**Background**

Plants that run nitrogen, argon and dry air through large mains need to know how much gas each branch takes. Cutting a full-bore meter into such a main means a long shutdown. They want an insertion thermal mass flowmeter: a probe that goes in through a boss already on the pipe and reports to a separate transmitter. This project covers the probe with its connection head. Volume is 1,500 a year.

**Goals**

- Measure mass flow up to 100 kg/m² s to 1% of reading from 10 to 100% of range, and tell reverse flow.
- Put the sensing point on the axis of pipes from DN 80 to DN 500. The boss face lies 85 to 335 mm from that axis.
- Let the fitter set, read (to 5 mm) and later change the depth, and aim the probe along the flow.
- Allow work on the electronics while the line is under pressure.

**Constraints**

- Boss: ISO 228 G1 thread, with a clear 25 mm hole into the pipe.
- Gas: 20 bar gauge, 30 bar proof, -40 to 130 °C. Surroundings: -20 to 60 °C, IP67.
- A probe loosened by mistake under pressure must not leave the pipe.
- Gas from a damaged tip must not reach the electronics.
- The head takes a 100 N sideways push at any depth setting without bending the probe for good. The tip takes a 60 N sideways knock.
- Wetted parts suit clean dry gas and can be wiped with solvent.
- Transmitter cable: four cores, 24 V supply and a digital pair, at most 5 W. Two M20 x 1.5 entries; earth wire up to 4 mm² inside and outside.
- Overall length up to 700 mm, head within 180 x 160 mm without glands, mass under 6 kg.
- The maker is a mid-sized instrument firm with its own assembly, test and calibration. Its suppliers cover machining, sheet metal, welding, founding, forging, plastics, rubber, printing, electronics and surface treatment.

---

**What the brief asks of the structure**

- Blow-out: the gas pushes on the tube's full section. With the 19.05 mm tube chosen below, that is 285 mm² x 2 N/mm² = 570 N at 20 bar and 855 N at proof.
- Side push: worst with the probe drawn fully out, when the top of the cover stands 505 mm above the grip. 100 N x 505 mm = 50.5 N·m.
- Four cores carry only supply and data, so the measuring electronics must sit in the head.

**Decisions**

1. **One sliding tube, 19.05 x 2 mm, 316L.** Its section modulus is 414 mm³, so 50.5 N·m gives 122 MPa against a yield of about 170 MPa.
   - A 12.7 x 1.65 mm tube has 141 mm³ and would see about 360 MPa.
   - A 25.4 mm tube would not pass the 25 mm hole.
   - The stock is sold ground, so its outside needs no turning to size.

2. **A compression fitting with a PEEK ferrule.** A metal ferrule bites into the tube and fixes the depth for good. PEEK springs back, so the depth can be reset.
   - The nut drives the ferrule into a cone of 20° a side. At 35 N·m on M27, thrust is about 35/(0.2 x 0.027) = 6.5 kN.
   - With friction of 0.1 this presses about 13 kN on the tube and holds about 1.3 kN, against 855 N.
   - A cup in the nut encloses the ferrule's back, because hot PEEK creeps.

3. **Stops at both ends of the slide.** The sensor body is 22 mm across and cannot pass the fitting's 19.4 mm bore. At the other end the neck's 36 mm collar meets the nut. The tube is 390 mm long, which gives 366 mm of travel and puts the sensing end 63 to 429 mm below the fitting's shoulder.

4. **A scale and an arrow cut in the tube.** Long ticks come every 10 mm with short ones between, from 100 to 430 mm above the pin ends. Read at the nut's top, they show the depth plus 44 mm and the thickness of the washer under the fitting. The strokes are 0.08 mm deep with a 0.5 mm root radius, which keeps the stress factor to 1 + 2√(0.08/0.5) = 1.8. They run round the tube, so they make no leak path along it.

5. **Three equal pins.** One reads the gas temperature and one is kept about 10 K above it; the power this takes gives the mass flow. Two pins cannot tell forward from reverse flow, so a third stands 4 mm downstream of the heated one, in its wake.
   - Each pin is a 3 mm 316L sleeve with a 0.35 mm wall, standing 25 mm out of the body.
   - A copper core spreads the heat in its closed end. Above the core, 14.9 mm of thin sleeve limits heat loss to the body.
   - Full flow takes about 650 W/m² K x 94 mm² x 10 K = 0.61 W from the pin's lower 10 mm, and about 0.17 W more from the thin sleeve above. The film coefficient is an estimate, and on the pipe's axis the gas runs up to about 1.2 times as fast as the mean, which lifts the sum from 0.78 to about 0.86 W. The bought platinum element bears 1 W, which rules out a stronger signal at 15 K, as that would take 0.86 x 15/10 = 1.3 W. Calibration must show whether the power stays under 1 W and the weaker signal still gives 1%.

6. **A U-shaped guard, open along the flow.** Its legs stand on either side of the pins. At its widest the tip measures 24.2 mm across, so it enters the 25 mm hole. A 60 N knock bends the 7 x 2 mm legs to about 140 MPa.

7. **Two gas barriers.** Sleeves, brazes and welds are the first. The second is epoxy poured round the bared wires in the neck. At 20 bar it carries 154 mm² x 2 N/mm² = 308 N, and two keys of 264 mm² together take this at 1.2 MPa in shear. Once this barrier is tested and the relief valve named below is fitted, the board can be changed with the line live.

8. **A cast 316L head with a screwed cover.** Cutting it from a solid bar of even 137 x 108 mm would start with 12.7 kg of steel and turn most of it into chips, so the housing is cast.
   - The upper drum stands 9 mm toward the cable entries. Above the board, its wall stands 26 mm outside the board's edge on that side, which leaves room for wiring, and the 92.5 mm board carrier still lifts out through the M124 x 2 opening.
   - The cover engages 5.25 threads, and a screwed clamp keeps it from working loose.

9. **A removable head on a stepped neck.** A circlip holds the housing down, and two set screws on flats stop it from turning. The neck's O-ring lies above the screws, so their holes are outside the seal.

**Making the pieces at 1,500 a year**

- Housing and cover: investment cast, then machined. Walls are kept near 5 to 7 mm, with 1 mm of stock on seats.
- Fitting body and nut: turned from 41 and 36 mm hexagon bar, with thread reliefs. The nut's thread is silvered against galling.
- Neck and sensor body: turned, then milled. Their spigots locate and back the tube's butt welds.
- Tube: sawn, faced, engraved and polished.
- Sleeves, cores and ferrule: turned from rod. The cores get a milled flat.
- Guard and earth saddle: laser cut and bent, with inside radii no smaller than the sheet's thickness.
- Cover clamp: milled, with open steps.
- Carrier: moulded in PBT-GF30, with a 2 mm wall, 1° of draft and no undercut.
- Boards: FR4, etched; the sensor board's components are then placed and reflowed.
- Bought: platinum elements, O-rings, circlip, entry plugs, screws, washers and the test-port ball.

**Order of assembly**

1. Braze the sleeves into the sensor body in vacuum and weld on the guard.
2. Solder the elements to their cores, then the cores into the sleeves. Pour the gel, seat the junction board and pour the silicone.
3. Thread the harness up the tube and weld the tube to the sensor body, in a jig that lines up guard and arrow.
4. Slide on fitting body, ferrule and nut from above, while that end is still open. Weld on the neck, proof test and pour the epoxy.
5. Fit neck seal, housing, circlip and lock screws.
6. Fit carrier, board and earth terminals. Calibrate with a cable through an open entry, then fit the entry plugs.
7. Screw on and clamp the cover, leak test and close the test port.

**Check against the brief**

| Target | Verdict |
|---|---|
| 1% of reading; reverse flow | To be tested in calibration |
| 100 kg/m² s | Heater needs about 0.86 W at 10 K by estimate, and bears 1 W; to be tested in calibration |
| Depth 85 to 335 mm | Met: 63 to 429 mm |
| Depth read to 5 mm, probe aimed | Met over the required range. The ticks carry no figures, so the fitter counts or measures down from the topmost, at 430 mm |
| Depth changed later | PEEK ferrule springs back; release after hot service to be tested |
| Electronics changed under pressure; gas kept from them | Access met from above; epoxy barrier to be tested, relief valve missing |
| G1 boss, 25 mm hole | Met: G1 A stud, 24.2 mm tip |
| 20 bar, 30 bar proof | Grip 1.3 kN against 855 N by estimate; seal to be tested |
| Gas and ambient temperatures | To be tested |
| IP67 | O-ring squeeze 17 to 23%; to be tested |
| Loosened probe stays in | Stop provided; impact to be tested |
| 100 N on the head | Met for the tube's section on an upright probe: 122 MPa, and 5 from pressure, against 170 cold and about 140 at 130 °C. On a level probe the head's weight, about 4 kg at 0.45 m, adds some 43 MPa. That leaves no margin cold and is too much hot, so the tube needs a higher certified yield. Tick roots reach about 220 MPa and yield locally; the ferrule's seal under this push is to be tested |
| 60 N on the tip | Met cold: about 140 against 170 MPa. No margin is left at 130 °C, so the legs must be wider or of stronger sheet |
| Wetted parts | Met: 316L, gold-nickel braze and PEEK |
| Four-core cable, two M20 entries, earth wires | Met: M20 x 1.5 threads; M4 earth screws keep about 4 mm of thread over a 4 mm² wire |
| 5 W | 4 W allowed for; to be tested |
| 700 mm; 180 x 160 mm; 6 kg | Met: 624 mm; 153 x 137 mm; about 5 kg |

**Trade-offs I accept, and hazards still to be mended**

- The ferrule is the only seal at the tube and has no spring behind it. The nut must be retightened after hot service. Losing a third of the grip brings it down to the 855 N of proof, so the loss to creep must be worked out, and a spring added if it is greater.
- The model has no tether, so the need to hold a loosened head still is missed. The stop is there to keep the probe in the pipe, but the tube and its welds have still to be worked out for up to 570 N x 0.366 m = 209 J, and the head could still jump, so the line is vented before the nut is eased. Before release it needs an adjustable tether, taut between neck and fitting, that holds the 855 N even with the ferrule slack. Its anchors, and the way to draw it taut at every depth, have still to be worked out.
- The ticks end at 430 mm, so the deepest 43 mm of travel has no scale. In the last 4 mm the ferrule sits over the dressed neck weld.
- At 335 mm depth only 86 mm of tube separates nut and neck. With a 70 K difference it conducts about 1.4 W into the head, so board temperature needs a test.
- Vibration of the immersed tube in fast gas is also still to be tested. At 335 mm depth its first frequency is about 110 Hz by estimate, which eddies meet at 110 x 0.019/0.2 = 10 m/s, within the range at low pressure. The stress there must be worked out first, and the tube damped or stiffened if it would tire.
- The heater's temperature is limited by the processor, with no separate cut-out, and the housing has no pressure relief. No head may ship until the sensor board has a cut-out that acts without the processor on the heated pin's rise above the gas, as a runaway pin could burn a hand or light the solvent that wipes it, and the housing has a watertight relief valve, sized for the leak through a cracked feedthrough, as 20 bar would push on the cover with 12,300 mm² x 2 N/mm² = 25 kN. Both needs are missed, and the model has neither part: the cut-out's circuit and trip point, and the leak, the valve's size and its place in the housing, have still to be worked out.

design.py (build123d, millimetres) builds the pieces and their assembly, and ends with product, the parts list, where each made piece names the folder of its shop programs. Its other words: bodies: what moves as one, the first standing still; joins: how the copies of a body hold; joints: a tree, each at 0 in the pose drawn; after: joints that move first; holds_by: the pair that keeps a setting, or hand, or load; flexible: thin and springy; stops: copies that meet at the end of a range; order: each copy with the way it comes from, and how far; show: about six seconds of the product at work; stands: false if it is held, hung or bolted down; mounted: what a wall, door or bench holds; comes_out: pulls right out; along: threaded on before the wire is fixed; in_place: wound, tied or threaded where it sits; yearly: how many are made in a year; spec: the ratings, loads, sizes and flows of such a product; harnesses: wires and cables with their ends, holds and runs, cut to length. Part 1 of 2:

FILE: design.py
"""Insertion thermal mass flowmeter: remote sensor with a cast stainless connection housing."""
from math import acos, cos, degrees, hypot, radians, sin, sqrt, tan

from build123d import *


CUT = Mode.SUBTRACT
STOCK = 1  # on cast faces that are machined
EDGE = 0.5  # chamfer of turned edges
ROOT = 0.8  # radius at the roots of cast lugs and ribs
POINT = tan(radians(20))  # rise of a 140 degree drill point

# Sensor body, from its lower face; the gas flows toward +x
TIP_Z, TIP_D, TIP_H, TIP_TAPER, TIP_L = 41, 22, 18, 2.5, 50
CHAMBER_D, CHAMBER_FLOOR, SOCKET_D, LEDGE = 12, 4, 13, 22
GUARD_GAP, GUARD_W, GUARD_T, GUARD_R, GUARD_LAP, WING_W, WING_Z = 18, 7, 2, 2, 11, 10, 27
GUARD_SLOT_W = GUARD_W + 0.2
PIN_D, PIN_END_R, PIN_L, PIN_X, PIN_Y = 3, 1, 27, 2, 2
PIN_BORE, PIN_SOCKET, PIN_SEAT, REFERENCE_Y, FUNNEL_D = 2.3, 3.05, 2, -4, 3.8
# The pins are alike, so that the body's heat reaches each equally; the wake pin tells the way of the flow
PINS = {"heated": (-PIN_X, PIN_Y), "reference": (0, REFERENCE_Y), "wake": (PIN_X, PIN_Y)}
CORE_D, CORE_L, CONTACT_L = 2.2, 9, 5
CHIP_W, CHIP_T, CHIP_L, BEAD_T, BEAD_L = 1.6, 0.5, 7, 1, 1.5
JUNCTION_D, JUNCTION_T, GEL_H, FILLER_H = 12.7, 1, 16, 6
LEAD_L, LEAD_COIL_R = 75, 4.2  # the elements' leads reach 8 past the body's mouth
# Probe wires in pin order, as net at the tip > net in the housing: four to the heated element, three to each other
WIRES = {"HEAT+": "red", "HEAT+>SENSE+": "orange", "HEAT-": "black", "HEAT->SENSE-": "brown", "REF+": "yellow", "WAKE+": "violet",
         "REF->RETURN": "green", "REF->REF_SENSE": "blue", "WAKE->RETURN": "grey", "WAKE->WAKE_SENSE": "white"}

# Insertion tube, of stock that is sold ground to h9; its scale counts from the end of the heated pin
TUBE_D = 19.05
TUBE_WALL, SPIGOT_D, SPIGOT_L = 2, 14.8, 4  # spigots on sensor body and neck back the butt welds
SCALE_FROM, SCALE_STEP, SCALE_MARKS = 100, 10, 34
LONG_TICK, SHORT_TICK = 36, 20  # degrees round the tube, from its upstream side
ARROW_Z, ARROW_ARC, BARB_ARC, BARB_START, BARB_H = 383.5, 60, 20, 0.6, 2
MARK_DEPTH, MARK_R = 0.08, 0.5

# Compression fitting, from its sealing shoulder
FITTING_Z, FITTING_AF, FITTING_HEX, FITTING_TURN = 279, 41, 13, -18
G1_D, G1_PITCH, G1_L, G1_RELIEF_D, G1_RELIEF = 33.25, 2.309, 18, 29.9, 3.5  # ISO 228 G1 A stud
G1_COLLAR = 1.5  # centres the bonded washer that the fitter adds
STEM_D, STEM_TOP = 24.6, 22
FITTING_TOP, FITTING_BORE, SEAT_D, SEAT_ANGLE = 34, 19.4, 23, 20
NUT_THREAD, NUT_PITCH, NUT_DEPTH, NUT_RELIEF_D, NUT_RELIEF = 27, 1.5, 14, 27.4, 3
NUT_CUP_D, THRUST_Z = 24.1, 18
NUT_Z, NUT_AF, NUT_HEX, NUT_D, NUT_H, NUT_TURN = 21.5, 36, 10, 33, 22.5, 13
FERRULE_D, FERRULE_NOSE, FERRULE_BORE = 24, 20, 19.15

# Housing, from its underside; the upper drum stands toward the entries
HOUSING_Z, RIM_Z, DRUM_X = 493, 108, -9
FOOT_R, CONE_R, CONE_Z = 32, 42.5, 14
BAND_R, BAND_Z, BAND_TOP = 58, 15.5, 25
LOWER_R, LOWER_TOP, UPPER_R, UPPER_Z, SHOULDER_BLEND = 55.5, 54, 66.5, 65, 6
RIM_R, RIM_H, RIM_STEP = 68.5, 7, 1
LOWER_ROOM_R, UPPER_ROOM_R, FLOOR_Z, SHELF_RISE = 50, 60, 22, 4
HUB_R, POCKET_R, POCKET_Z, POCKET_ARC, FEED_RIB_T, FEED_RIB_W = 22, 30, 7, 84, 3, 30
THROAT_D, THROAT_L, THROAT_LEAD, COVER_THREAD, COVER_PITCH, THREAD_L, RELIEF_L = 125, 8, 1.5, 124, 2, 13, 4
ENTRY_X, ENTRY_Y, ENTRY_Z, ENTRY_D, BLEND = -86, 25, 73, 29, 2
M20, M20_PITCH, M20_DEPTH, ENTRY_DEPTH, ENTRY_CORE_D = 20, 1.5, 16, 38, 16  # M20 x 1.5 cable entries, faced flat for a gland
LUG_X, LUG_W, LUG_Z, LUG_R = -89, 15, 89, 3
EYE_T, EYE_H, EYE_HOLE = 3, 6, 2.5
EARTH_X, EARTH_Z, EARTH_W = -68, 46, 10
PAD_ANGLE, PAD_R, PAD_W, PAD_ROOT_W, PAD_Z, PAD_TOP = 40, 59.5, 17, 44, 16, 33
PORT_Z, PORT_SINK, LOCK_Z, LOCK_L, LOCK_SPOT_D = 26, 1.5, 7, 20, 8
PORT_L, BALL_D, PORT_HOLE, PORT_WALL, PORT_BOSS_D, PORT_BOSS_Z = 6, 4, 2.5, 14, 12, 32
RIB_X, RIB_W, RIB_EDGE = -2, 6, [(55, 36), (61.5, 48), (64.5, UPPER_Z)]
POST_CIRCLE_R, POST_D, POST_Z, INNER_EARTH_X, INNER_EARTH_Z = 35, 10, 38, -56, 72
TAP_DEPTH, DRILL_DEPTH = 9, 11.5  # small blind threads
PITCH = {3: 0.5, 4: 0.7, 6: 1}

# Neck, from the housing's underside
NECK_BORE, NECK_PLAY, NECK_TOP, NECK_STUB, COLLAR_D, COLLAR_T = 30, 0.06, 27, 12, 36, 2
LOCK_BORE, LOCK_BORE_L, FLAT_R, FLAT_W = 32, 12, 13.5, 7
NECK_SEAL_D, NECK_SEAL_W, NECK_SEAL_Z = 26.9, 2.8, 17.5
CLIP_Z, CLIP_SEAT_D = FLOOR_Z + 0.1, 39
CLIP_D, CLIP_GROOVE_W, CLIP_T, CLIP_W, CLIP_LUG, CLIP_HOLE = 28.6, 1.6, 1.5, 3.5, 5, 2  # DIN 471 30 x 1.5
WIRE_BORE, CUP_D, CUP_DEPTH, RESIN_H, BUNDLE_D = 5, 14, 16, 14, 2.7
KEY_D, KEY_W, KEYS = 17, 3, (3, 9)  # grooves that key the resin, from the floor of its cup

# Cover, from the underside of its flange
FLANGE_T, GRIP_R, GRIP_H, CROWN_R, CROWN_W, CROWN_H, DISH_R, DISH_Z = 5.5, 65.5, 19, 59, 5, 22.5, 46, 15.5
CROWN_BLEND, NOTCH_W, NOTCH_TOP_W, COVER_TURN = 1.5, 13, 24, -3
FLUTES, FLUTE_STEP, FLUTE_R, FLUTE_DEPTH = 5, 12.5, 5, 1
SKIRT_L, SKIRT_ROOM_R, COVER_WALL, THREAD_LEAD = 22.5, 56.5, 5, 1.5
LAND_D, LAND_L, LAND_END, COVER_SEAL_D, COVER_SEAL_W = 124.8, 2, 7.5, 120, 4
COVER_RELIEF_D, COVER_RELIEF = 121, 3

# Cover clamp, from its screw's axis on the lug
CLAMP_X, CLAMP_R, CLAMP_H, CLAMP_LIP = -83, 5, 10, 8
HEEL_W, HEEL_H, CLAMP_HOLE, CLAMP_SINK_D, CLAMP_SINK = 2, 0.4, 4.5, 7.5, 4.7
RAMP, RAMP_X, RAMP_END_R = 0.8, 3.5, 1.9  # chamfers on lip and flange lift the slack clamp as it swings back

# Entry plug and earth saddle, from the faces they bear on
PLUG_AF, PLUG_H, PLUG_D, PLUG_FLANGE = 24, 7.5, 27, 2
PLUG_L, PLUG_GROOVE_D, PLUG_GROOVE_W, PLUG_GROOVE = 10, 20.4, 2.1, 1.15
SADDLE_T, SADDLE_GAP, SADDLE_W, SADDLE_EAR, SADDLE_HOLE, TONGUE_W, TONGUE_L = 1, 12, 9, 4.5, 4.3, 6, 9.5
WAVE_T, WASHER_T, RIBBED_T = 0.5, 0.8, 0.5  # wave and ribbed washers are drawn flat

# Carrier and sensor board
CARRIER_R, CARRIER_H, CARRIER_WALL, CARRIER_HOLE_D, DRAFT = 46, 13, 2, 30, 1
BOSS_D, BOSS_H, BOSS_HOLE = 7, 7, 3.4
BOARD_D, BOARD_T, BOARD_HOLE, BOARD_SLOT_L, BOARD_SLOT_W = 86, 1.6, 3.2, 26, 8

SEAT_SLOPE = tan(radians(SEAT_ANGLE))
SEAT_L = (SEAT_D - FITTING_BORE) / 2 / SEAT_SLOPE
FERRULE_Z = FITTING_TOP - (SEAT_D - FERRULE_NOSE + FERRULE_BORE - TUBE_D) / 2 / SEAT_SLOPE  # as deep as closes it on the tube
FERRULE_L = NUT_Z + THRUST_Z - FERRULE_Z
FERRULE_CONE = (FERRULE_D - FERRULE_NOSE) / 2 / SEAT_SLOPE
CORE_Z = PIN_D / 2 - PIN_BORE / 2 * POINT
FUNNEL_DEPTH = FUNNEL_D / 2 / tan(radians(118 / 2))
TUBE_Z = TIP_Z + TIP_L
TUBE_L = HOUSING_Z - NECK_STUB - TUBE_Z
MARK_PATH_R = TUBE_D / 2 - MARK_DEPTH + MARK_R
FIRST_TICK = SCALE_FROM - (TIP_L + PIN_L - PIN_SEAT)
TICKS = [(LONG_TICK, FIRST_TICK, SCALE_MARKS), (SHORT_TICK, FIRST_TICK + SCALE_STEP / 2, SCALE_MARKS - 1)]
PLUG_CROWN = [((PLUG_AF - EDGE) / 2, PLUG_H), (PLUG_D / 2, PLUG_H - (PLUG_D - PLUG_AF + EDGE) / 2 * tan(radians(30)))]
NECK_D, LOCK_D, LOCK_R = NECK_BORE - NECK_PLAY, LOCK_BORE - NECK_PLAY, FLAT_R + LOCK_L
BALL_DEPTH = PORT_SINK + PORT_L + BALL_D / 2
PORT_DEPTH = BALL_DEPTH + sqrt(BALL_D**2 - PORT_HOLE**2) / 2 - (6 - PITCH[6] - PORT_HOLE) / 2 * POINT
EYE_X, EYE_Z = ENTRY_X + EYE_H / 2, ENTRY_Z + ENTRY_D / 2 + EYE_H / 2
POSTS = [(POST_CIRCLE_R * cos(radians(a)), POST_CIRCLE_R * sin(radians(a))) for a in (0, 120, 240)]
ENTRIES = [Plane((ENTRY_X, y, ENTRY_Z), (0, 1, 0), (-1, 0, 0)) for y in (-ENTRY_Y, ENTRY_Y)]
EARTH = Plane((EARTH_X, 0, EARTH_Z), (0, -1, 0), (-1, 0, 0))
INNER_EARTH = Plane((INNER_EARTH_X, 0, INNER_EARTH_Z))
PADS = [Plane.YZ.rotated((0, 0, 180 + a)) for a in (PAD_ANGLE, -PAD_ANGLE)]
PORT = PADS[0].shift_origin((0, 0, PORT_Z)).offset(PAD_R)
DRUM = Plane((DRUM_X, 0, 0))


def turned(*section, on=Plane.XY, mode=Mode.ADD):
    """Revolves a half section of (radius, height) about the normal of a plane."""
    with BuildSketch(Plane(on.origin, on.x_dir, -on.y_dir)) as half:
        Polygon(*section, align=None)
    revolve(half.sketch, Axis(on.origin, on.z_dir), mode=mode)


def rod(d, start, end, on=Plane.XY, mode=Mode.ADD):
    """A cylinder between two heights on the normal of a plane."""
    with Locations(on.offset((start + end) / 2)):
        Cylinder(d / 2, abs(end - start), mode=mode)


def groove(d, z, width):
    turned((d / 2, z), (d, z), (d, z + width), (d / 2, z + width), mode=CUT)


def hexagon(af, start, end, mode=Mode.ADD):
    with BuildSketch(Plane.XY.offset(start)) as outline:
        RegularPolygon(af / 2, 6, major_radius=False)
    extrude(outline.sketch, end - start, mode=mode)


def corner_chamfer(af, z, way):
    """The shallow chamfer on a hexagon's corners, from its face at z outward."""
    reach = af * 0.1
    return [(af / 2, z), (af / 2 + reach, z + way * reach * tan(radians(30)))]


def weld_end(z, way):
    """From the tip of a spigot that enters the tube, to the seam at z."""
    tip = z + way * SPIGOT_L
    return [((SPIGOT_D - EDGE) / 2, tip), (SPIGOT_D / 2, tip - way * EDGE), (SPIGOT_D / 2, z), (TUBE_D / 2, z)]


def keyed_cup(height, on=Plane.XY, mode=Mode.ADD):
    rod(CUP_D, 0, height, on, mode)
    for z in KEYS:
        rod(KEY_D, z, z + KEY_W, on, mode)


def tapped(d, on, drilled=DRILL_DEPTH):
    """A blind thread under a plane, with its drilled hole."""
    r = (d - PITCH[d]) / 2
    turned((0, 0), (d / 2, 0), (d / 2, -TAP_DEPTH), (r, -TAP_DEPTH), (r, -drilled), (0, -drilled - r * POINT), on=on, mode=CUT)


def housing_room():
    """The cored inside of the housing"""
    with BuildPart() as room:
        rod(2 * LOWER_ROOM_R, FLOOR_Z, LOWER_TOP + SHELF_RISE)
        fillet(room.edges().sort_by(Axis.Z)[0], ROOT)
        with BuildSketch(Plane.XY.offset(LOWER_TOP + SHELF_RISE)):
            Circle(LOWER_ROOM_R)
        with BuildSketch(DRUM.offset(UPPER_Z + SHELF_RISE)):
            Circle(UPPER_ROOM_R)
        loft()
        rod(2 * UPPER_ROOM_R, UPPER_Z + SHELF_RISE, RIM_Z + STOCK, DRUM)
        # Two pockets lighten the foot between the posts
        for middle in (60, -60):
            with BuildSketch(Plane.XZ.rotated((0, 0, middle - POCKET_ARC / 2))) as pocket:
                Polygon((HUB_R, POCKET_Z), (POCKET_R, POCKET_Z), (CONE_R, FLOOR_Z), (HUB_R, FLOOR_Z), align=None)
                fillet(pocket.vertices().group_by(Axis.Y)[0], BLEND)
            revolve(axis=Axis.Z, revolution_arc=POCKET_ARC)
    return room.part


def housing_casting():
    """As cast, with stock on the faces that are machined."""
    with BuildPart() as casting:
        # Foot cone, band and lower drum
        turned((0, -STOCK), (FOOT_R - STOCK * (CONE_R - FOOT_R) / CONE_Z, -STOCK), (CONE_R, CONE_Z), (BAND_R, BAND_Z), (BAND_R, BAND_TOP),
               (LOWER_R, BAND_TOP + BLEND), (LOWER_R, LOWER_TOP), (0, LOWER_TOP))
        fillet(casting.edges().filter_by_position(Axis.Z, CONE_Z, BAND_TOP + BLEND).filter_by(GeomType.CIRCLE), BLEND)
        # Shoulder, upper drum and rim
        with BuildSketch(Plane.XY.offset(LOWER_TOP)):
            Circle(LOWER_R)
        with BuildSketch(DRUM.offset(UPPER_Z)):
            Circle(UPPER_R)
        loft()
        turned((0, UPPER_Z), (UPPER_R, UPPER_Z), (RIM_R - RIM_STEP, RIM_Z - RIM_H - RIM_STEP), (RIM_R, RIM_Z - RIM_H),
               (RIM_R, RIM_Z - RIM_STEP), (RIM_R - RIM_STEP - STOCK, RIM_Z + STOCK), (0, RIM_Z + STOCK), on=DRUM)
        fillet(casting.edges().filter_by_position(Axis.Z, LOWER_TOP, LOWER_TOP), SHOULDER_BLEND)
        # Cable bosses
        for entry in ENTRIES:
            rod(ENTRY_D, STOCK, ENTRY_X / 2, entry)
            fillet(casting.edges(Select.NEW).filter_by(GeomType.BSPLINE), BLEND)
        # Lug of the cover clamp, and earth pad
        with BuildSketch(Plane((LUG_X / 2, 0, LUG_Z))):
            RectangleRounded(-LUG_X, LUG_W, LUG_R)
        extrude(amount=RIM_Z + STOCK - LUG_Z)
        fillet(casting.edges(Select.NEW).filter_by_position(Axis.Z, LUG_Z, RIM_Z), ROOT)
        with BuildSketch(EARTH.offset(STOCK)):
            RectangleRounded(EARTH_W, EARTH_W, 1)
        extrude(amount=EARTH_X / 2)
        fillet(casting.edges(Select.NEW), ROOT)
        # Eye for a tag, on the far cable boss
        with BuildSketch(Plane.XZ.offset(-ENTRY_Y)):
            with Locations((ENTRY_X, EYE_Z + EYE_H / 2)):
                RectangleRounded(4 * EYE_H, 2 * EYE_H, BLEND, align=(Align.MIN, Align.MAX))
        extrude(amount=EYE_T / 2, both=True)
        # A gusset under the shoulder on each side
        with BuildSketch(Plane.YZ.offset(RIB_X)):
            Polygon(*RIB_EDGE, *[(-y, z) for y, z in reversed(RIB_EDGE)], align=None)
        extrude(amount=RIB_W / 2, both=True)
        fillet(casting.edges(Select.NEW), ROOT)
        # Two flat pads that run out into the band
        for pad in PADS:
            for r, width, top in ((LOWER_ROOM_R, PAD_ROOT_W, PAD_TOP + PAD_R - LOWER_ROOM_R), (PAD_R, PAD_W, PAD_TOP)):
                with BuildSketch(pad.offset(r)):
                    with Locations((0, top)):
                        Rectangle(width, top - PAD_Z, align=(Align.CENTER, Align.MAX))
            loft()
            fillet(casting.edges(Select.NEW).filter_by_position(Axis.Z, PAD_TOP, LOWER_TOP).sort_by(SortBy.LENGTH)[-1], BLEND)
        add(housing_room(), mode=CUT)
        # A rib inside feeds the earth pad from the foot as the casting freezes
        with BuildSketch(Plane((-LOWER_ROOM_R, 0, FLOOR_Z))):
            Ellipse(FEED_RIB_T, FEED_RIB_W / 2)
        extrude(amount=LOWER_TOP + SHELF_RISE - FLOOR_Z)
        # Seat for the circlip, posts for the carrier and the inner earth screw
        rod(CLIP_SEAT_D, FLOOR_Z, FLOOR_Z + STOCK)
        for x, y in POSTS:
            rod(POST_D, FLOOR_Z, POST_Z + STOCK, Plane((x, y, 0)))
        rod(POST_D, LOWER_TOP + SHELF_RISE, INNER_EARTH_Z + STOCK, Plane((INNER_EARTH_X, 0, 0)))
        # Boss behind the leak-test port
        rod(PORT_BOSS_D, FLOOR_Z, PORT_BOSS_Z, Plane(PORT.z_dir * (PAD_R - PORT_WALL + PORT_BOSS_D / 2)))
        # Cored bores; the neck's is blind, so that the feeder has the whole foot to stand on
        rod(NECK_BORE - 2 * STOCK, STOCK, FLOOR_Z + STOCK, mode=CUT)
        for entry in ENTRIES:
            rod(ENTRY_CORE_D, STOCK, -ENTRY_DEPTH, entry, CUT)
    return casting.part


THROAT = [((THROAT_D + THROAT_LEAD) / 2, RIM_Z), (THROAT_D / 2, RIM_Z - THROAT_LEAD), (THROAT_D / 2, RIM_Z - THROAT_L)]
NECK_SEAT = [(LOCK_BORE / 2 + EDGE, 0), (LOCK_BORE / 2, EDGE), (LOCK_BORE / 2, LOCK_BORE_L),
             (NECK_BORE / 2, LOCK_BORE_L + (LOCK_BORE - NECK_BORE) / 2 / tan(radians(30))), (NECK_BORE / 2, FLOOR_Z + STOCK)]


def make_housing():
    thread_end = RIM_Z - THROAT_L - THREAD_L
    with BuildPart() as housing:
        add(housing_casting())
        split(bisect_by=Plane.XY, keep=Keep.TOP)
        split(bisect_by=Plane.XY.offset(RIM_Z), keep=Keep.BOTTOM)
        # Throat for the cover's seal, thread and relief
        turned((0, RIM_Z), *THROAT, (0, RIM_Z - THROAT_L), on=DRUM, mode=CUT)
        rod(COVER_THREAD, thread_end, RIM_Z, DRUM, CUT)
        rod(THROAT_D, thread_end - RELIEF_L, thread_end, DRUM, CUT)
        # Bore for the neck, stepped so that its seal passes the lock screws' holes untouched
        turned((0, 0), *NECK_SEAT, (0, FLOOR_Z + STOCK), mode=CUT)
        rod(CLIP_SEAT_D + 1, FLOOR_Z, FLOOR_Z + STOCK, mode=CUT)
        for entry in ENTRIES:
            for d, depth in ((M20 - M20_PITCH, ENTRY_DEPTH), (M20, M20_DEPTH)):
                rod(d, 0, -depth, entry, CUT)
            rod(ENTRY_D + 1, 0, STOCK, entry, CUT)
        rod(1.5 * EARTH_W, 0, STOCK, EARTH, CUT)
        rod(EYE_HOLE, -EYE_T, EYE_T, Plane((EYE_X, ENTRY_Y, EYE_Z), z_dir=(0, 1, 0)), CUT)
        for on in (EARTH, Plane((CLAMP_X, 0, RIM_Z)), INNER_EARTH):
            tapped(4, on)
        for x, y in POSTS:
            tapped(3, Plane((x, y, POST_Z)))
        for top in [(x, y, POST_Z) for x, y in POSTS] + [(INNER_EARTH_X, 0, INNER_EARTH_Z)]:
            rod(POST_D + 1, 0, STOCK, Plane(top), CUT)
        # Leak-test port: its screw presses a ball on the edge of the small hole
        tapped(6, PORT, PORT_DEPTH)
        rod(PORT_HOLE, 0, -PORT_WALL - STOCK, PORT, CUT)
        # The neck's lock screws
        for pad in PADS:
            rod(6, 0, LOCK_R, pad.shift_origin((0, 0, LOCK_Z)), CUT)
            rod(LOCK_SPOT_D, LOCK_R, CONE_R, pad.shift_origin((0, 0, LOCK_Z)), CUT)
    return housing.part


def cover_casting():
    """As cast, with stock on skirt and flange."""
    skirt_r, ceiling = LAND_D / 2 + STOCK, DISH_Z - COVER_WALL
    with BuildPart() as casting:
        turned((0, DISH_Z), (DISH_R, DISH_Z), (CROWN_R - CROWN_W, CROWN_H), (CROWN_R, CROWN_H), (GRIP_R - 0.5, GRIP_H), (GRIP_R, FLANGE_T),
               (RIM_R - RAMP, FLANGE_T), (RIM_R + STOCK, FLANGE_T - RAMP - STOCK), (RIM_R + STOCK, -STOCK), (skirt_r, -STOCK),
               (skirt_r, -SKIRT_L - STOCK), (SKIRT_ROOM_R, -SKIRT_L - STOCK), (SKIRT_ROOM_R, ceiling), (0, ceiling))
        fillet(casting.edges().filter_by(GeomType.CIRCLE).filter_by_position(Axis.Z, ceiling, CROWN_H), CROWN_BLEND)
        fillet(casting.edges().filter_by(GeomType.CIRCLE).filter_by_position(Axis.Z, -STOCK, -STOCK), ROOT)
        # Four notches for a bar
        for turn in (45, -45):
            with BuildSketch(Plane.XZ.rotated((0, 0, turn))):
                Polygon((-NOTCH_W / 2, DISH_Z), (NOTCH_W / 2, DISH_Z), (NOTCH_TOP_W / 2, CROWN_H + 1), (-NOTCH_TOP_W / 2, CROWN_H + 1), align=None)
            extrude(amount=RIM_R, both=True, mode=CUT)
        # Grip flutes between the notches
        with BuildSketch(Plane.XY.offset(FLANGE_T)):
            for k in range(FLUTES):
                with PolarLocations(GRIP_R + FLUTE_R - FLUTE_DEPTH, 4, (k - FLUTES // 2) * FLUTE_STEP):
                    Circle(FLUTE_R)
        extrude(amount=CROWN_H, mode=CUT)
    return casting.part


COVER_SKIRT = [(COVER_THREAD / 2 - THREAD_LEAD, -SKIRT_L), (COVER_THREAD / 2, THREAD_LEAD - SKIRT_L), (COVER_THREAD / 2, -LAND_END),
               (LAND_D / 2, EDGE - LAND_END), (LAND_D / 2, 0), (RIM_R - EDGE, 0), (RIM_R, EDGE)]


def make_cover():
    with BuildPart() as cover:
        add(cover_casting())
        # Thread, lands and bright flange, then the seal's groove and the thread's relief
        turned((0, -SKIRT_L), *COVER_SKIRT, (RIM_R, CROWN_H + 1), (0, CROWN_H + 1), mode=Mode.INTERSECT)
        groove(COVER_SEAL_D, -LAND_L - COVER_SEAL_W, COVER_SEAL_W)
        groove(COVER_RELIEF_D, -LAND_END - COVER_RELIEF, COVER_RELIEF)
    return cover.part


def make_cover_clamp():
    """It stands on its heel, and the screw draws its lip down on the cover's flange; slackened, it swings clear."""
    with BuildPart() as clamp:
        with BuildSketch():
            Rectangle(2 * CLAMP_LIP, 2 * CLAMP_R)
            Circle(CLAMP_LIP, mode=Mode.INTERSECT)
            split(bisect_by=Plane.YZ.offset(-CLAMP_R))
        extrude(amount=CLAMP_H)
        with BuildSketch():
            Rectangle(CLAMP_LIP, 2 * CLAMP_LIP, align=(Align.MIN, Align.CENTER))
            Circle(CLAMP_R, mode=CUT)
        extrude(amount=FLANGE_T, mode=CUT)
        # A ramp under each side of the lip
        for side in (1, -1):
            with BuildSketch(Plane((RAMP_X + CLAMP_LIP / 2, side * (CLAMP_R - RAMP + RAMP_END_R), FLANGE_T))):
                SlotCenterToCenter(CLAMP_LIP, 2 * RAMP_END_R)
            extrude(amount=2 * RAMP, taper=45, mode=CUT)
        with Locations((HEEL_W - CLAMP_R, 0, 0)):
            Box(2 * CLAMP_LIP, 2 * CLAMP_LIP, 2 * HEEL_H, align=(Align.MIN, Align.CENTER, Align.CENTER), mode=CUT)
        with Locations((0, 0, CLAMP_H)):
            CounterBoreHole(CLAMP_HOLE / 2, CLAMP_SINK_D / 2, CLAMP_SINK)
    return clamp.part


def make_entry_plug():
    with BuildPart() as plug:
        hexagon(PLUG_AF, PLUG_FLANGE, PLUG_H)
        rod(PLUG_D + 2, -PLUG_L, PLUG_FLANGE)
        turned((0, -PLUG_L), (M20 / 2 - 1, -PLUG_L), (M20 / 2, 1 - PLUG_L), (M20 / 2, 0), (PLUG_D / 2, 0), *reversed(PLUG_CROWN), (0, PLUG_H),
               mode=Mode.INTERSECT)
        add(disc(PLUG_GROOVE_D + 2 * PLUG_GROOVE_W, PLUG_GROOVE, PLUG_GROOVE_D), mode=CUT)
    return plug.part


def make_earth_saddle():
    """Its ears straddle the earth pad, so that it can't turn."""
    with BuildPart() as saddle:
        with BuildSketch(Plane.XZ):
            with Locations((0, SADDLE_T)):
                RectangleRounded(SADDLE_GAP + 2 * SADDLE_T, SADDLE_GAP, 2 * SADDLE_T, align=(Align.CENTER, Align.MAX))
            RectangleRounded(SADDLE_GAP, SADDLE_GAP, SADDLE_T, align=(Align.CENTER, Align.MAX), mode=CUT)
        extrude(amount=SADDLE_W / 2, both=True)
        split(bisect_by=Plane.XY.offset(-SADDLE_EAR))
        with BuildSketch():
            RectangleRounded(TONGUE_W, TONGUE_L, SADDLE_T, align=(Align.CENTER, Align.MAX))
        extrude(amount=SADDLE_T)
        Hole(SADDLE_HOLE / 2)
    return saddle.part


NECK_SPIGOT = [(NECK_D / 2 - EDGE, NECK_TOP), (NECK_D / 2, NECK_TOP - 2 * EDGE), (NECK_D / 2, LOCK_BORE_L), (LOCK_D / 2, LOCK_BORE_L - 2 * EDGE),
               (LOCK_D / 2, 0), (COLLAR_D / 2, 0)]
NECK_WELD_END = [*weld_end(-NECK_STUB, -1), (TUBE_D / 2, -COLLAR_T)]
NECK_GROOVES = [(NECK_SEAL_D, NECK_SEAL_Z - NECK_SEAL_W / 2, NECK_SEAL_W), (CLIP_D, CLIP_Z, CLIP_GROOVE_W)]


def make_neck():
    with BuildPart() as neck:
        turned((0, -NECK_STUB - SPIGOT_L), *NECK_WELD_END, (COLLAR_D / 2, -COLLAR_T), *reversed(NECK_SPIGOT), (0, NECK_TOP))
        for d, z, width in NECK_GROOVES:
            groove(d, z, width)
        # Flats for the lock screws, which key the housing against the cover's torque
        for pad in PADS:
            with Locations(pad.location * Pos(0, LOCK_Z, FLAT_R)):
                Box(LOCK_D, FLAT_W, FLAT_W, align=(Align.CENTER, Align.CENTER, Align.MIN), mode=CUT)
        keyed_cup(CUP_DEPTH, Plane.XY.offset(NECK_TOP - CUP_DEPTH), CUT)
        Hole(WIRE_BORE / 2)
    return neck.part


def on_tube(angle, z):
    """A point over the tube, at an angle from its upstream side."""
    return Vector(-MARK_PATH_R, 0, z).rotate(Axis.Z, angle)


def stroke(start, end, z0=0, z1=0):
    """An engraved line between two angles round the tube, and two heights."""
    with BuildPart() as mark:
        with BuildLine():
            path = ThreePointArc(on_tube(start, z0), on_tube((start + end) / 2, (z0 + z1) / 2), on_tube(end, z1))
        with BuildSketch(Plane(path @ 0, x_dir=on_tube(start, 0).cross(path % 0), z_dir=path % 0)):
            Circle(MARK_R)
        sweep()
    return mark.part


ARROW_TAIL, ARROW_TIP = 90 - ARROW_ARC / 2, 90 + ARROW_ARC / 2
ARROW = [(ARROW_TIP, ARROW_TAIL, 0, 0),
         *[(ARROW_TIP - BARB_ARC * BARB_START / BARB_H, ARROW_TIP - BARB_ARC, side * BARB_START, side * BARB_H) for side in (1, -1)]]


def make_insertion_tube():
    with BuildPart() as tube:
        rod(TUBE_D, 0, TUBE_L)
        Hole(TUBE_D / 2 - TUBE_WALL)
        # A long tick each 10 mm, a short one between
        for arc, first, count in TICKS:
            tick = stroke(0, arc)
            with Locations([(0, 0, first + k * SCALE_STEP) for k in range(count)]):
                add(tick, mode=CUT)
        # The arrow by which the probe is aimed along the flow
        lines = [stroke(*line) for line in ARROW]
        with Locations((0, 0, ARROW_Z)):
            for line in lines:
                add(line, mode=CUT)
    return tube.part


FITTING_STUD = [(G1_RELIEF_D / 2, -G1_L), (G1_D / 2, (G1_D - G1_RELIEF_D) / 2 - G1_L), (G1_D / 2, 0), *corner_chamfer(FITTING_AF - EDGE, 0, 0.3)]
FITTING_STEM = [(STEM_D / 2, FITTING_TOP), (NUT_THREAD / 2, FITTING_TOP - (NUT_THREAD - STEM_D) / 2), (NUT_THREAD / 2, FITTING_HEX),
                *corner_chamfer(FITTING_AF - EDGE, FITTING_HEX, -0.3)]


def make_fitting_body():
    with BuildPart() as body:
        turned((0, -G1_L), *FITTING_STUD, *reversed(FITTING_STEM), (0, FITTING_TOP))
        hexagon(FITTING_AF, -G1_L, FITTING_TOP, Mode.INTERSECT)
        groove(G1_RELIEF_D, -G1_COLLAR - G1_RELIEF, G1_RELIEF)
        groove(STEM_D, FITTING_HEX, STEM_TOP - FITTING_HEX)
        with Locations((0, 0, FITTING_TOP)):
            CounterSinkHole(FITTING_BORE / 2, SEAT_D / 2, counter_sink_angle=2 * SEAT_ANGLE)
    return body.part


NUT_FOOT = corner_chamfer(NUT_AF - EDGE, 0, 0.5)
NUT_COLLAR = [(NUT_D / 2 - EDGE, NUT_H), (NUT_D / 2, NUT_H - EDGE), (NUT_D / 2, NUT_HEX), *corner_chamfer(NUT_AF - EDGE, NUT_HEX, -0.5)]


def make_compression_nut():
    with BuildPart() as nut:
        turned((0, 0), *NUT_FOOT, *reversed(NUT_COLLAR), (0, NUT_H))
        hexagon(NUT_AF, 0, NUT_H, Mode.INTERSECT)
        rod(NUT_THREAD, 0, NUT_DEPTH, mode=CUT)
        rod(NUT_RELIEF_D, NUT_DEPTH - NUT_RELIEF, NUT_DEPTH, mode=CUT)
        # A cup encloses the ferrule's back, so that it can't creep outward when hot
        rod(NUT_CUP_D, NUT_DEPTH, THRUST_Z, mode=CUT)
        Hole(FITTING_BORE / 2)
    return nut.part


def make_ferrule():
    """The nut drives it into the body's cone, which closes it on the tube: it grips and seals, and springs back when slackened."""
    with BuildPart() as ferrule:  # drawn at its free size
        turned((FERRULE_BORE / 2, 0), (FERRULE_NOSE / 2, 0), (FERRULE_D / 2, FERRULE_CONE), (FERRULE_D / 2, FERRULE_L), (FERRULE_BORE / 2, FERRULE_L))
    return ferrule.part


TIP_SHANK = [*weld_end(TIP_L, 1), (TUBE_D / 2, TIP_H + TIP_TAPER), (TIP_D / 2, TIP_H)]


def make_sensor_body():
    with BuildPart() as body:
        turned((0, 0), (TIP_D / 2, 0), *reversed(TIP_SHANK), (0, TIP_L + SPIGOT_L))
        rod(SOCKET_D, LEDGE, TIP_L + SPIGOT_L, mode=CUT)
        rod(CHAMBER_D, CHAMBER_FLOOR, LEDGE, mode=CUT)
        # Slots that locate the guard's tongues
        for turn in (0, 180):
            with BuildSketch(Plane.XZ.rotated((0, 0, turn)).offset(GUARD_GAP / 2)):
                SlotCenterToCenter(2 * GUARD_LAP - GUARD_W, GUARD_SLOT_W, rotation=90)
            extrude(amount=2 * GUARD_T, mode=CUT)
        # Sockets of the sleeves, and funnels that lead the cores into them
        for x, y in PINS.values():
            rod(PIN_SOCKET, 0, PIN_SEAT, Plane((x, y, 0)), CUT)
            rod(PIN_BORE, 0, CHAMBER_FLOOR, Plane((x, y, 0)), CUT)
            turned((0, 0), (FUNNEL_D / 2, 0), (0, -FUNNEL_DEPTH), on=Plane((x, y, CHAMBER_FLOOR)), mode=CUT)
    return body.part


def make_long_sleeve():
    with BuildPart() as pin:
        rod(PIN_D, 0, PIN_L)
        fillet(pin.edges().sort_by(Axis.Z)[0], PIN_END_R)
        turned((0, CORE_Z), (PIN_BORE / 2, PIN_D / 2), (PIN_BORE / 2, PIN_L), (0, PIN_L), mode=CUT)
    return pin.part


def make_core():
    with BuildPart() as core:
        turned((0, 0), (CORE_D / 2, CORE_D / 2 * POINT), (CORE_D / 2, CORE_L), (0, CORE_L))
        # Contact face for the element
        with Locations((0, CHIP_T / 2, CORE_L)):
            Box(PIN_D, PIN_D, CONTACT_L, align=(Align.CENTER, Align.MAX, Align.MAX), mode=CUT)
    return core.part


def make_guard():
    with BuildPart() as guard:
        with BuildSketch(Plane.YZ):
            RectangleRounded(GUARD_GAP + 2 * GUARD_T, 2 * TIP_Z, GUARD_R + GUARD_T, align=(Align.CENTER, Align.MIN))
            with Locations((0, GUARD_T)):
                RectangleRounded(GUARD_GAP, 2 * TIP_Z, GUARD_R, align=(Align.CENTER, Align.MIN), mode=CUT)
        extrude(amount=WING_W, both=True)
        # The legs widen beside the pins, and end in round tongues
        with BuildSketch(Plane.XZ):
            SlotOverall(2 * (TIP_Z + GUARD_LAP), GUARD_W, rotation=90)
            Polygon((-WING_W / 2, WING_Z), (WING_W / 2, WING_Z), (GUARD_W / 2, TIP_Z), (-GUARD_W / 2, TIP_Z), align=None)
        extrude(amount=GUARD_GAP, both=True, mode=Mode.INTERSECT)
    return guard.part


def disc(d, height, bore=0):
    with BuildPart() as piece:
        rod(d, 0, height)
        if bore:
            Hole(bore / 2)
    return piece.part


def make_junction_board():
    return disc(JUNCTION_D, JUNCTION_T)


def make_element_filler():
    return disc(CHAMBER_D, GEL_H)  # it also runs down the sleeves, round the leads


def make_cable_filler():
    return disc(SOCKET_D, FILLER_H)  # drawn without the room that the wires take


def make_feedthrough():
    """The wires are solid, and lie apart and bared for 5 mm in the resin, so that no gas runs along under their insulation."""
    with BuildPart() as resin:
        keyed_cup(RESIN_H)
        Hole(BUNDLE_D / 2)
    return resin.part


def make_carrier():
    lean, inner = tan(radians(DRAFT)), CARRIER_R - CARRIER_WALL
    with BuildPart() as carrier:
        turned((0, 0), (CARRIER_R, 0), (CARRIER_R + CARRIER_H * lean, CARRIER_H), (inner + CARRIER_H * lean, CARRIER_H),
               (inner + CARRIER_WALL * lean, CARRIER_WALL), (0, CARRIER_WALL))
        for z, r in ((0, 1.5 * CARRIER_WALL), (CARRIER_WALL, CARRIER_WALL / 2)):
            fillet(carrier.edges().filter_by(GeomType.CIRCLE).filter_by_position(Axis.Z, z, z), r)
        for x, y in POSTS:
            turned((0, 0), (BOSS_D / 2 + BOSS_H * lean, 0), (BOSS_D / 2, BOSS_H), (0, BOSS_H), on=Plane((x, y, 0)))
            turned((0, 0), (BOSS_HOLE / 2, 0), (BOSS_HOLE / 2 + BOSS_H * lean, BOSS_H), (0, BOSS_H), on=Plane((x, y, 0)), mode=CUT)
        Hole(CARRIER_HOLE_D / 2)
    return carrier.part


def make_sensor_board():
    with BuildPart() as board:
        with BuildSketch():
            Circle(BOARD_D / 2)
            SlotOverall(BOARD_SLOT_L, BOARD_SLOT_W, rotation=90, mode=CUT)
            with Locations(POSTS):
                Circle(BOARD_HOLE / 2, mode=CUT)
        extrude(amount=BOARD_T)
    return board.part


def make_element():
    with BuildPart() as chip:
        Box(CHIP_W, CHIP_T, CHIP_L, align=(Align.CENTER, Align.CENTER, Align.MIN))
        with Locations((0, 0, CHIP_L - BEAD_L / 2)):
            Box(CHIP_W, BEAD_T, BEAD_L)
    return chip.part


def make_circlip():
    with BuildPart() as clip:
        with BuildSketch():
            Circle(CLIP_D / 2 + CLIP_W)  # the ring narrows toward its lugs
            with PolarLocations((CLIP_D + CLIP_LUG) / 2, 2, -15, 60):
                Circle(CLIP_LUG / 2)
                Circle(CLIP_HOLE / 2, mode=CUT)
            Circle(CLIP_D / 2, mode=CUT)
            Rectangle(CLIP_D, CLIP_LUG, align=(Align.MIN, Align.CENTER), mode=CUT)
        extrude(amount=CLIP_T)
    return clip.part


def make_port_ball():
    with BuildPart() as ball:
        Sphere(BALL_D / 2)
    return ball.part


def o_ring(bore, cord):
    with BuildPart() as ring:
        Torus((bore + cord) / 2, cord / 2)
    return ring.part


def pan_screw(d, length, head_d, head_h):
    with BuildPart() as screw:
        rod(head_d, 0, head_h)
        fillet(screw.edges().sort_by(Axis.Z)[-1], head_h / 2)
        rod(d, -length, 0)
        with Locations((0, 0, head_h)):
            for turn in (0, 90):
                Box(d, d / 5, head_h, rotation=(0, 0, turn), mode=CUT)
    return screw.part


def socket_screw(d, length, key, head_d=0):
    top = d if head_d else 0
    with BuildPart() as screw:
        rod(d, -length, 0)
        chamfer(screw.edges().sort_by(Axis.Z)[0], d / 10)
        if head_d:
            rod(head_d, 0, top)
        hexagon(key, top - 0.8 * key, top, CUT)
    return screw.part

# Places in the product
HEAD = Location((0, 0, HOUSING_Z))
PIN_ENDS = {name: Vector(x, y, TIP_Z + PIN_SEAT - PIN_L) for name, (x, y) in PINS.items()}
CHIP_Z = CORE_Z + CORE_L - CONTACT_L
BOARD_Z = HOUSING_Z + POST_Z + BOSS_H
RESIN_Z = HOUSING_Z + NECK_TOP - CUP_DEPTH
TOP_Z = HOUSING_Z + RIM_Z
EARTH_SEATS = [EARTH.offset(SADDLE_T), INNER_EARTH.offset(WASHER_T)]

if __name__ == "__main__":
    assembly = Compound(children=[
        Location((0, 0, FITTING_Z), FITTING_TURN) * make_fitting_body(),  # Fitting body-1
        Location((0, 0, FITTING_Z + FERRULE_Z)) * make_ferrule(),  # Ferrule-1
        Location((0, 0, FITTING_Z + NUT_Z), NUT_TURN) * make_compression_nut(),  # Compression nut-1
        Location((0, 0, TUBE_Z)) * make_insertion_tube(),  # Insertion tube-1
        Location((0, 0, TIP_Z)) * make_sensor_body(),  # Sensor body-1
        Location((0, 0, 0)) * make_guard(),  # Guard-1
        *[Location(end) * make_long_sleeve() for end in PIN_ENDS.values()],  # Long sleeve
        *[Location(end + (0, 0, CORE_Z)) * make_core() for end in PIN_ENDS.values()],  # Core
        *[Location(end + (0, 0, CHIP_Z)) * make_element() for end in PIN_ENDS.values()],  # Element
        Location((0, 0, TIP_Z + CHAMBER_FLOOR)) * make_element_filler(),  # Element filler-1
        Location((0, 0, TIP_Z + LEDGE)) * make_junction_board(),  # Junction board-1
        Location((0, 0, TIP_Z + LEDGE + JUNCTION_T)) * make_cable_filler(),  # Cable filler-1
        HEAD * make_neck(),  # Neck-1
        Location((0, 0, RESIN_Z)) * make_feedthrough(),  # Feedthrough-1
        HEAD * Pos(0, 0, NECK_SEAL_Z) * o_ring(26.5, 2),  # Neck seal-1
        HEAD * make_housing(),  # Housing-1
        HEAD * Pos(0, 0, CLIP_Z) * make_circlip(),  # Circlip-1
        *[HEAD * pad.location * Pos(0, LOCK_Z, LOCK_R) * socket_screw(6, LOCK_L, 3) for pad in PADS],  # Lock screw
        HEAD * PORT.offset(-BALL_DEPTH).location * make_port_ball(),  # Test port ball-1
        HEAD * PORT.offset(-PORT_SINK).location * socket_screw(6, PORT_L, 3),  # Test port screw-1
        HEAD * Pos(0, 0, POST_Z) * make_carrier(),  # Carrier-1
        Location((0, 0, BOARD_Z)) * make_sensor_board(),  # Sensor board-1
        *[Location((x, y, BOARD_Z + BOARD_T)) * disc(7, WAVE_T, 3.2) for x, y in POSTS],  # Board washer
        *[Location((x, y, BOARD_Z + BOARD_T + WAVE_T)) * pan_screw(3, 16, 5.6, 2.4) for x, y in POSTS],  # Board screw
        HEAD * EARTH.location * make_earth_saddle(),  # Earth saddle-1
        HEAD * INNER_EARTH.location * disc(9, WASHER_T, 4.3),  # Earth washer-1
        *[HEAD * seat.location * disc(9, WAVE_T, 4.3) for seat in EARTH_SEATS],  # Spring washer
        *[HEAD * seat.offset(WAVE_T).location * pan_screw(4, 8, 8, 3.1) for seat in EARTH_SEATS],  # Earth screw
        *[HEAD * entry.offset(PLUG_GROOVE / 2).location * o_ring(21, 1.5) for entry in ENTRIES],  # Plug seal
        *[HEAD * entry.location * make_entry_plug() for entry in ENTRIES],  # Entry plug
        Location((DRUM_X, 0, TOP_Z), COVER_TURN) * make_cover(),  # Cover-1
        Location((DRUM_X, 0, TOP_Z - LAND_L - COVER_SEAL_W / 2)) * o_ring(120, 3),  # Cover seal-1
        Location((CLAMP_X, 0, TOP_Z)) * make_cover_clamp(),  # Cover clamp-1
        Location((CLAMP_X, 0, TOP_Z + CLAMP_H - CLAMP_SINK)) * disc(7, RIBBED_T, 4.3),  # Clamp washer-1
        Location((CLAMP_X, 0, TOP_Z + CLAMP_H - CLAMP_SINK + RIBBED_T)) * socket_screw(4, 12, 3, 7),  # Clamp screw-1
    ])


def made(name, material="stainless steel 316L", finish="stainless steel", **more):
    return {name: {"folder": name.lower().replace(" ", "_"), "material": material, "finish": finish, **more}}


def thread(male, d, pitch, start, end, on=Plane.XY):
    return {"male": male, "d": d, "pitch": pitch, "from": list(on.offset(start).origin), "to": list(on.offset(end).origin)}


def copies(name, count):
    return [f"{name}-{k + 1}" for k in range(count)]


def put(names, way, travel):
    return {"put": [names] if isinstance(names, str) else names, "from": list(way), "travel": travel}


def coil(x, y, turns=1.75, steps=14):
    """The way of a pair of leads through the chamber, from their pin's hole."""
    start, rise = Vector(x, y).normalized() * LEAD_COIL_R, (LEDGE - CHAMBER_FLOOR) / (steps + 4)
    return [list(start.rotate(Axis.Z, 360 * turns * k / steps) + (0, 0, TIP_Z + CHAMBER_FLOOR + (k + 2) * rise)) for k in range(1, steps)]


UP, DOWN, LEFT = [0, 0, 1], [0, 0, -1], [-1, 0, 0]
SLEEVES, CORES, ELEMENTS = (copies(name, len(PINS)) for name in ("Long sleeve", "Core", "Element"))
DEEPEST = FITTING_Z + NUT_Z + NUT_H + NUT_PITCH - (HOUSING_Z - COLLAR_T)
HIGHEST = FITTING_Z - G1_L - (TIP_Z + TIP_H + TIP_TAPER * (TIP_D - FITTING_BORE) / (TIP_D - TUBE_D))
HEEL_R, CLAMP_REACH = hypot(CLAMP_R, CLAMP_R), DRUM_X - CLAMP_X
SWING = 135 - degrees(acos((CLAMP_REACH**2 + HEEL_R**2 - RIM_R**2) / (2 * CLAMP_REACH * HEEL_R)))  # until the heel's corner meets the flange
STAINLESS = {"material": "stainless steel 316", "finish": "stainless steel"}
BLASTED = "matt grey blasted stainless steel"  # by the foundry, as part of the casting step; machined faces are bright
EPDM = {"material": "rubber EPDM", "finish": "black rubber"}

product = {
    "name": "Insertion thermal mass flowmeter",
    "yearly": 1500,
    "pieces": {
        **made("Housing", finish=BLASTED, threads=[
            thread(False, COVER_THREAD, COVER_PITCH, RIM_Z - THROAT_L, RIM_Z - THROAT_L - THREAD_L, DRUM),
            *[thread(False, M20, M20_PITCH, 0, -M20_DEPTH, entry) for entry in ENTRIES]]),
        # The cover's thread is 6g; it and the flange's underside carry a dry lubricant
        **made("Cover", finish=BLASTED, threads=[thread(True, COVER_THREAD, COVER_PITCH, -LAND_END - COVER_RELIEF, -SKIRT_L)]),
        **made("Fitting body", threads=[thread(True, G1_D, G1_PITCH, -G1_COLLAR - G1_RELIEF, -G1_L),
                                        thread(True, NUT_THREAD, NUT_PITCH, STEM_TOP, FITTING_TOP)]),
        **made("Compression nut", threads=[thread(False, NUT_THREAD, NUT_PITCH, 0, NUT_DEPTH - NUT_RELIEF)]),  # its thread is silvered
        **made("Cover clamp"), **made("Earth saddle"), **made("Neck"), **made("Insertion tube"), **made("Sensor body"),
        **made("Guard"), **made("Long sleeve"),
        **made("Core", "copper", "copper"),
        **made("Ferrule", "PEEK", "#b8a888 plastic"),
        **made("Carrier", "PBT-GF30 V0", "black plastic"),
        **made("Sensor board", "FR4", "green plastic"),
        **made("Junction board", "FR4", "green plastic"),
        **made("Element filler", "silicone gel", "clear"),
        **made("Cable filler", "silicone", "grey rubber"),
        **made("Feedthrough", "cast epoxy", "black plastic"),
        # 1 W is what an element bears once it is soldered on its core; only one of the three is heated
        "Element": {"bought": "Pt100 thin-film sensor 7 x 1.6, 1 W, metallised back, with leads", "material": "alumina", "finish": "white ceramic", "grams": 0.05},
        "Circlip": {"bought": "circlip DIN 471 30 x 1.5", "flexible": True, "grams": 3, "material": "stainless spring steel 301", "finish": "stainless steel"},
        "Neck seal": {"bought": "ORING 26.5x2", **EPDM},
        "Entry plug": {"bought": "hexagon blanking plug M20 x 1.5", "grams": 55, **STAINLESS,  # its thread comes waxed, against galling
                       "threads": [thread(True, M20, M20_PITCH, 0, -PLUG_L)]},
        "Plug seal": {"bought": "ORING 21x1.5", **EPDM},
        "Cover seal": {"bought": "ORING 120x3", **EPDM},  # fitted with silicone grease
        "Lock screw": {"bought": f"ISO4026 M6x{LOCK_L}", **STAINLESS},
        "Test port screw": {"bought": f"ISO4026 M6x{PORT_L}", **STAINLESS},
        "Test port ball": {"bought": f"BALL {BALL_D}", **STAINLESS},
        "Board screw": {"bought": "ISO7045 M3x16", **STAINLESS},
        "Board washer": {"bought": "DIN137 M3", **STAINLESS},
        "Earth screw": {"bought": "ISO7045 M4x8", **STAINLESS},
        "Earth washer": {"bought": "ISO7089 M4", **STAINLESS},
        "Spring washer": {"bought": "DIN137 M4", **STAINLESS},
        "Clamp screw": {"bought": "ISO4762 M4x12", **STAINLESS},
        "Clamp washer": {"bought": "ribbed lock washer 4.3 x 7 x 0.5", "grams": 0.1, **STAINLESS},
    },
    "bodies": {
        "fitting": ["Fitting body-1", "Ferrule-1"],
        "nut": ["Compression nut-1"],
        "probe": ["Insertion tube-1", "Sensor body-1", "Guard-1", *SLEEVES, *CORES, *ELEMENTS, "Element filler-1",
                  "Junction board-1", "Cable filler-1", "Neck-1", "Feedthrough-1", "Neck seal-1", "Housing-1", "Circlip-1", *copies("Lock screw", 2),
                  "Test port ball-1", "Test port screw-1", "Carrier-1", "Sensor board-1", *copies("Board washer", 3), *copies("Board screw", 3),
                  "Earth saddle-1", "Earth washer-1", *copies("Spring washer", 2), *copies("Earth screw", 2), *copies("Plug seal", 2), *copies("Entry plug", 2)],
        "cover": ["Cover-1", "Cover seal-1"],
        "clamp": ["Cover clamp-1", "Clamp washer-1"],
        "clamp screw": ["Clamp screw-1"],
    },
    "joins": [
        *[[pin, "Sensor body-1", "braze"] for pin in SLEEVES],  # gold-nickel, in vacuum; a film of it lines each sleeve's end, for the solder
        ["Guard-1", "Sensor body-1", "weld"],  # laser
        # Laser, through the whole wall, between cooled collets, in a jig that lines up guard, arrow and the neck's flats; dressed flush
        ["Insertion tube-1", "Sensor body-1", "weld"], ["Neck-1", "Insertion tube-1", "weld"],
        *[[chip, core, "solder"] for chip, core in zip(ELEMENTS, CORES)],  # gold-tin, 280 C: clamped on the bench, with a chill on the leads
        *[[core, pin, "solder"] for core, pin in zip(CORES, SLEEVES)],  # tin-silver, 221 C: the tinned core sinks into a molten preform
        # The fillers and the feedthrough are poured, and bond as they cure
        ["Element filler-1", "Sensor body-1", "glue"], ["Cable filler-1", "Sensor body-1", "glue"], ["Cable filler-1", "Junction board-1", "glue"],
        ["Feedthrough-1", "Neck-1", "glue"],
        *[[screw, "Housing-1", "glue"] for screw in ("Test port screw-1", *copies("Lock screw", 2))],  # threadlocker, which a key undoes
        ["Circlip-1", "Neck-1", "snap"],  # spread with pliers
    ],
    "joints": [
        # At 0 the ferrule has just closed on the tube; a spanner strains it further, to 35 Nm
        {"name": "nut", "type": "screw", "on": "fitting", "moves": "nut", "at": [0, 0, FITTING_Z + NUT_Z], "axis": UP, "pitch": NUT_PITCH,
         "range": [0, 3240], "comes_out": True},
        {"name": "probe", "type": "turn-slide", "on": "fitting", "moves": "probe", "at": [0, 0, FITTING_Z], "axis": UP,
         "range": [DEEPEST, HIGHEST], "after": {"nut": 360}, "holds_by": ["Ferrule-1", "Insertion tube-1"]},
        {"name": "clamp screw", "type": "screw", "on": "probe", "moves": "clamp screw", "at": [CLAMP_X, 0, TOP_Z], "axis": UP, "pitch": PITCH[4],
         "range": [0, 3600], "comes_out": True},
        {"name": "clamp", "type": "hinge", "on": "probe", "moves": "clamp", "at": [CLAMP_X, 0, TOP_Z + HEEL_H], "axis": UP, "range": [-SWING, SWING],
         "after": {"clamp screw": 360}, "holds_by": ["Clamp screw-1", "Cover clamp-1"]},
        {"name": "cover", "type": "screw", "on": "probe", "moves": "cover", "at": [DRUM_X, 0, TOP_Z], "axis": UP, "pitch": COVER_PITCH,
         "range": [0, 2700], "after": {"clamp screw": 360, "clamp": 90}, "comes_out": True},
    ],
    "stops": [
        {"joint": "nut", "at": 0, "between": ["Compression nut-1", "Ferrule-1"]},
        {"joint": "probe.slide", "at": DEEPEST, "between": ["Neck-1", "Compression nut-1"]},
        {"joint": "probe.slide", "at": HIGHEST, "between": ["Sensor body-1", "Fitting body-1"]},
        *[{"joint": "clamp", "at": end, "between": ["Cover clamp-1", "Cover-1"]} for end in (-SWING, SWING)],
        {"joint": "cover", "at": 0, "between": ["Cover-1", "Housing-1"]},
    ],
    "order": [
        {"put": ["Sensor body-1"]},
        put(SLEEVES, DOWN, 10),
        put("Guard-1", DOWN, 45),
        *[step for name, core, chip in zip(PINS, CORES, ELEMENTS)
          for step in ({"group": name, "steps": [{"put": [core]}, put(chip, [0, -1, 0], 5)]}, put("@" + name, UP, 85))],
        {"put": ["Element filler-1"], "in_place": "poured"},
        put("Junction board-1", UP, 45),
        {"put": ["Cable filler-1"], "in_place": "poured"},
        put("Insertion tube-1", UP, 10),
        put("Fitting body-1", UP, 240),
        put("Ferrule-1", UP, 200),
        put("Compression nut-1", UP, 200),
        put("Neck-1", UP, 10),
        {"put": ["Feedthrough-1"], "in_place": "poured"},  # over a dab of silicone that dams the wire bore
        put("Neck seal-1", UP, 20),
        put("Housing-1", UP, 35),
        put("Circlip-1", UP, 100),
        *[put(screw, pad.z_dir, 40) for screw, pad in zip(copies("Lock screw", 2), PADS)],
        put("Carrier-1", UP, 80),
        put("Sensor board-1", UP, 80),
        *[put(copies(name, 3), UP, 90) for name in ("Board washer", "Board screw")],
        *[put(name, UP, 50) for name in ("Earth washer-1", "Spring washer-2", "Earth screw-2")],
        *[put(name, LEFT, 30) for name in ("Earth saddle-1", "Spring washer-1", "Earth screw-1", copies("Plug seal", 2), copies("Entry plug", 2))],
        {"group": "cover", "steps": [{"put": ["Cover-1"]}, put("Cover seal-1", DOWN, 25)]},
        put("@cover", UP, 25),
        *[put(name, UP, 35) for name in ("Cover clamp-1", "Clamp washer-1", "Clamp screw-1")],
        *[put(name, PORT.z_dir, 20) for name in ("Test port ball-1", "Test port screw-1")],
    ],
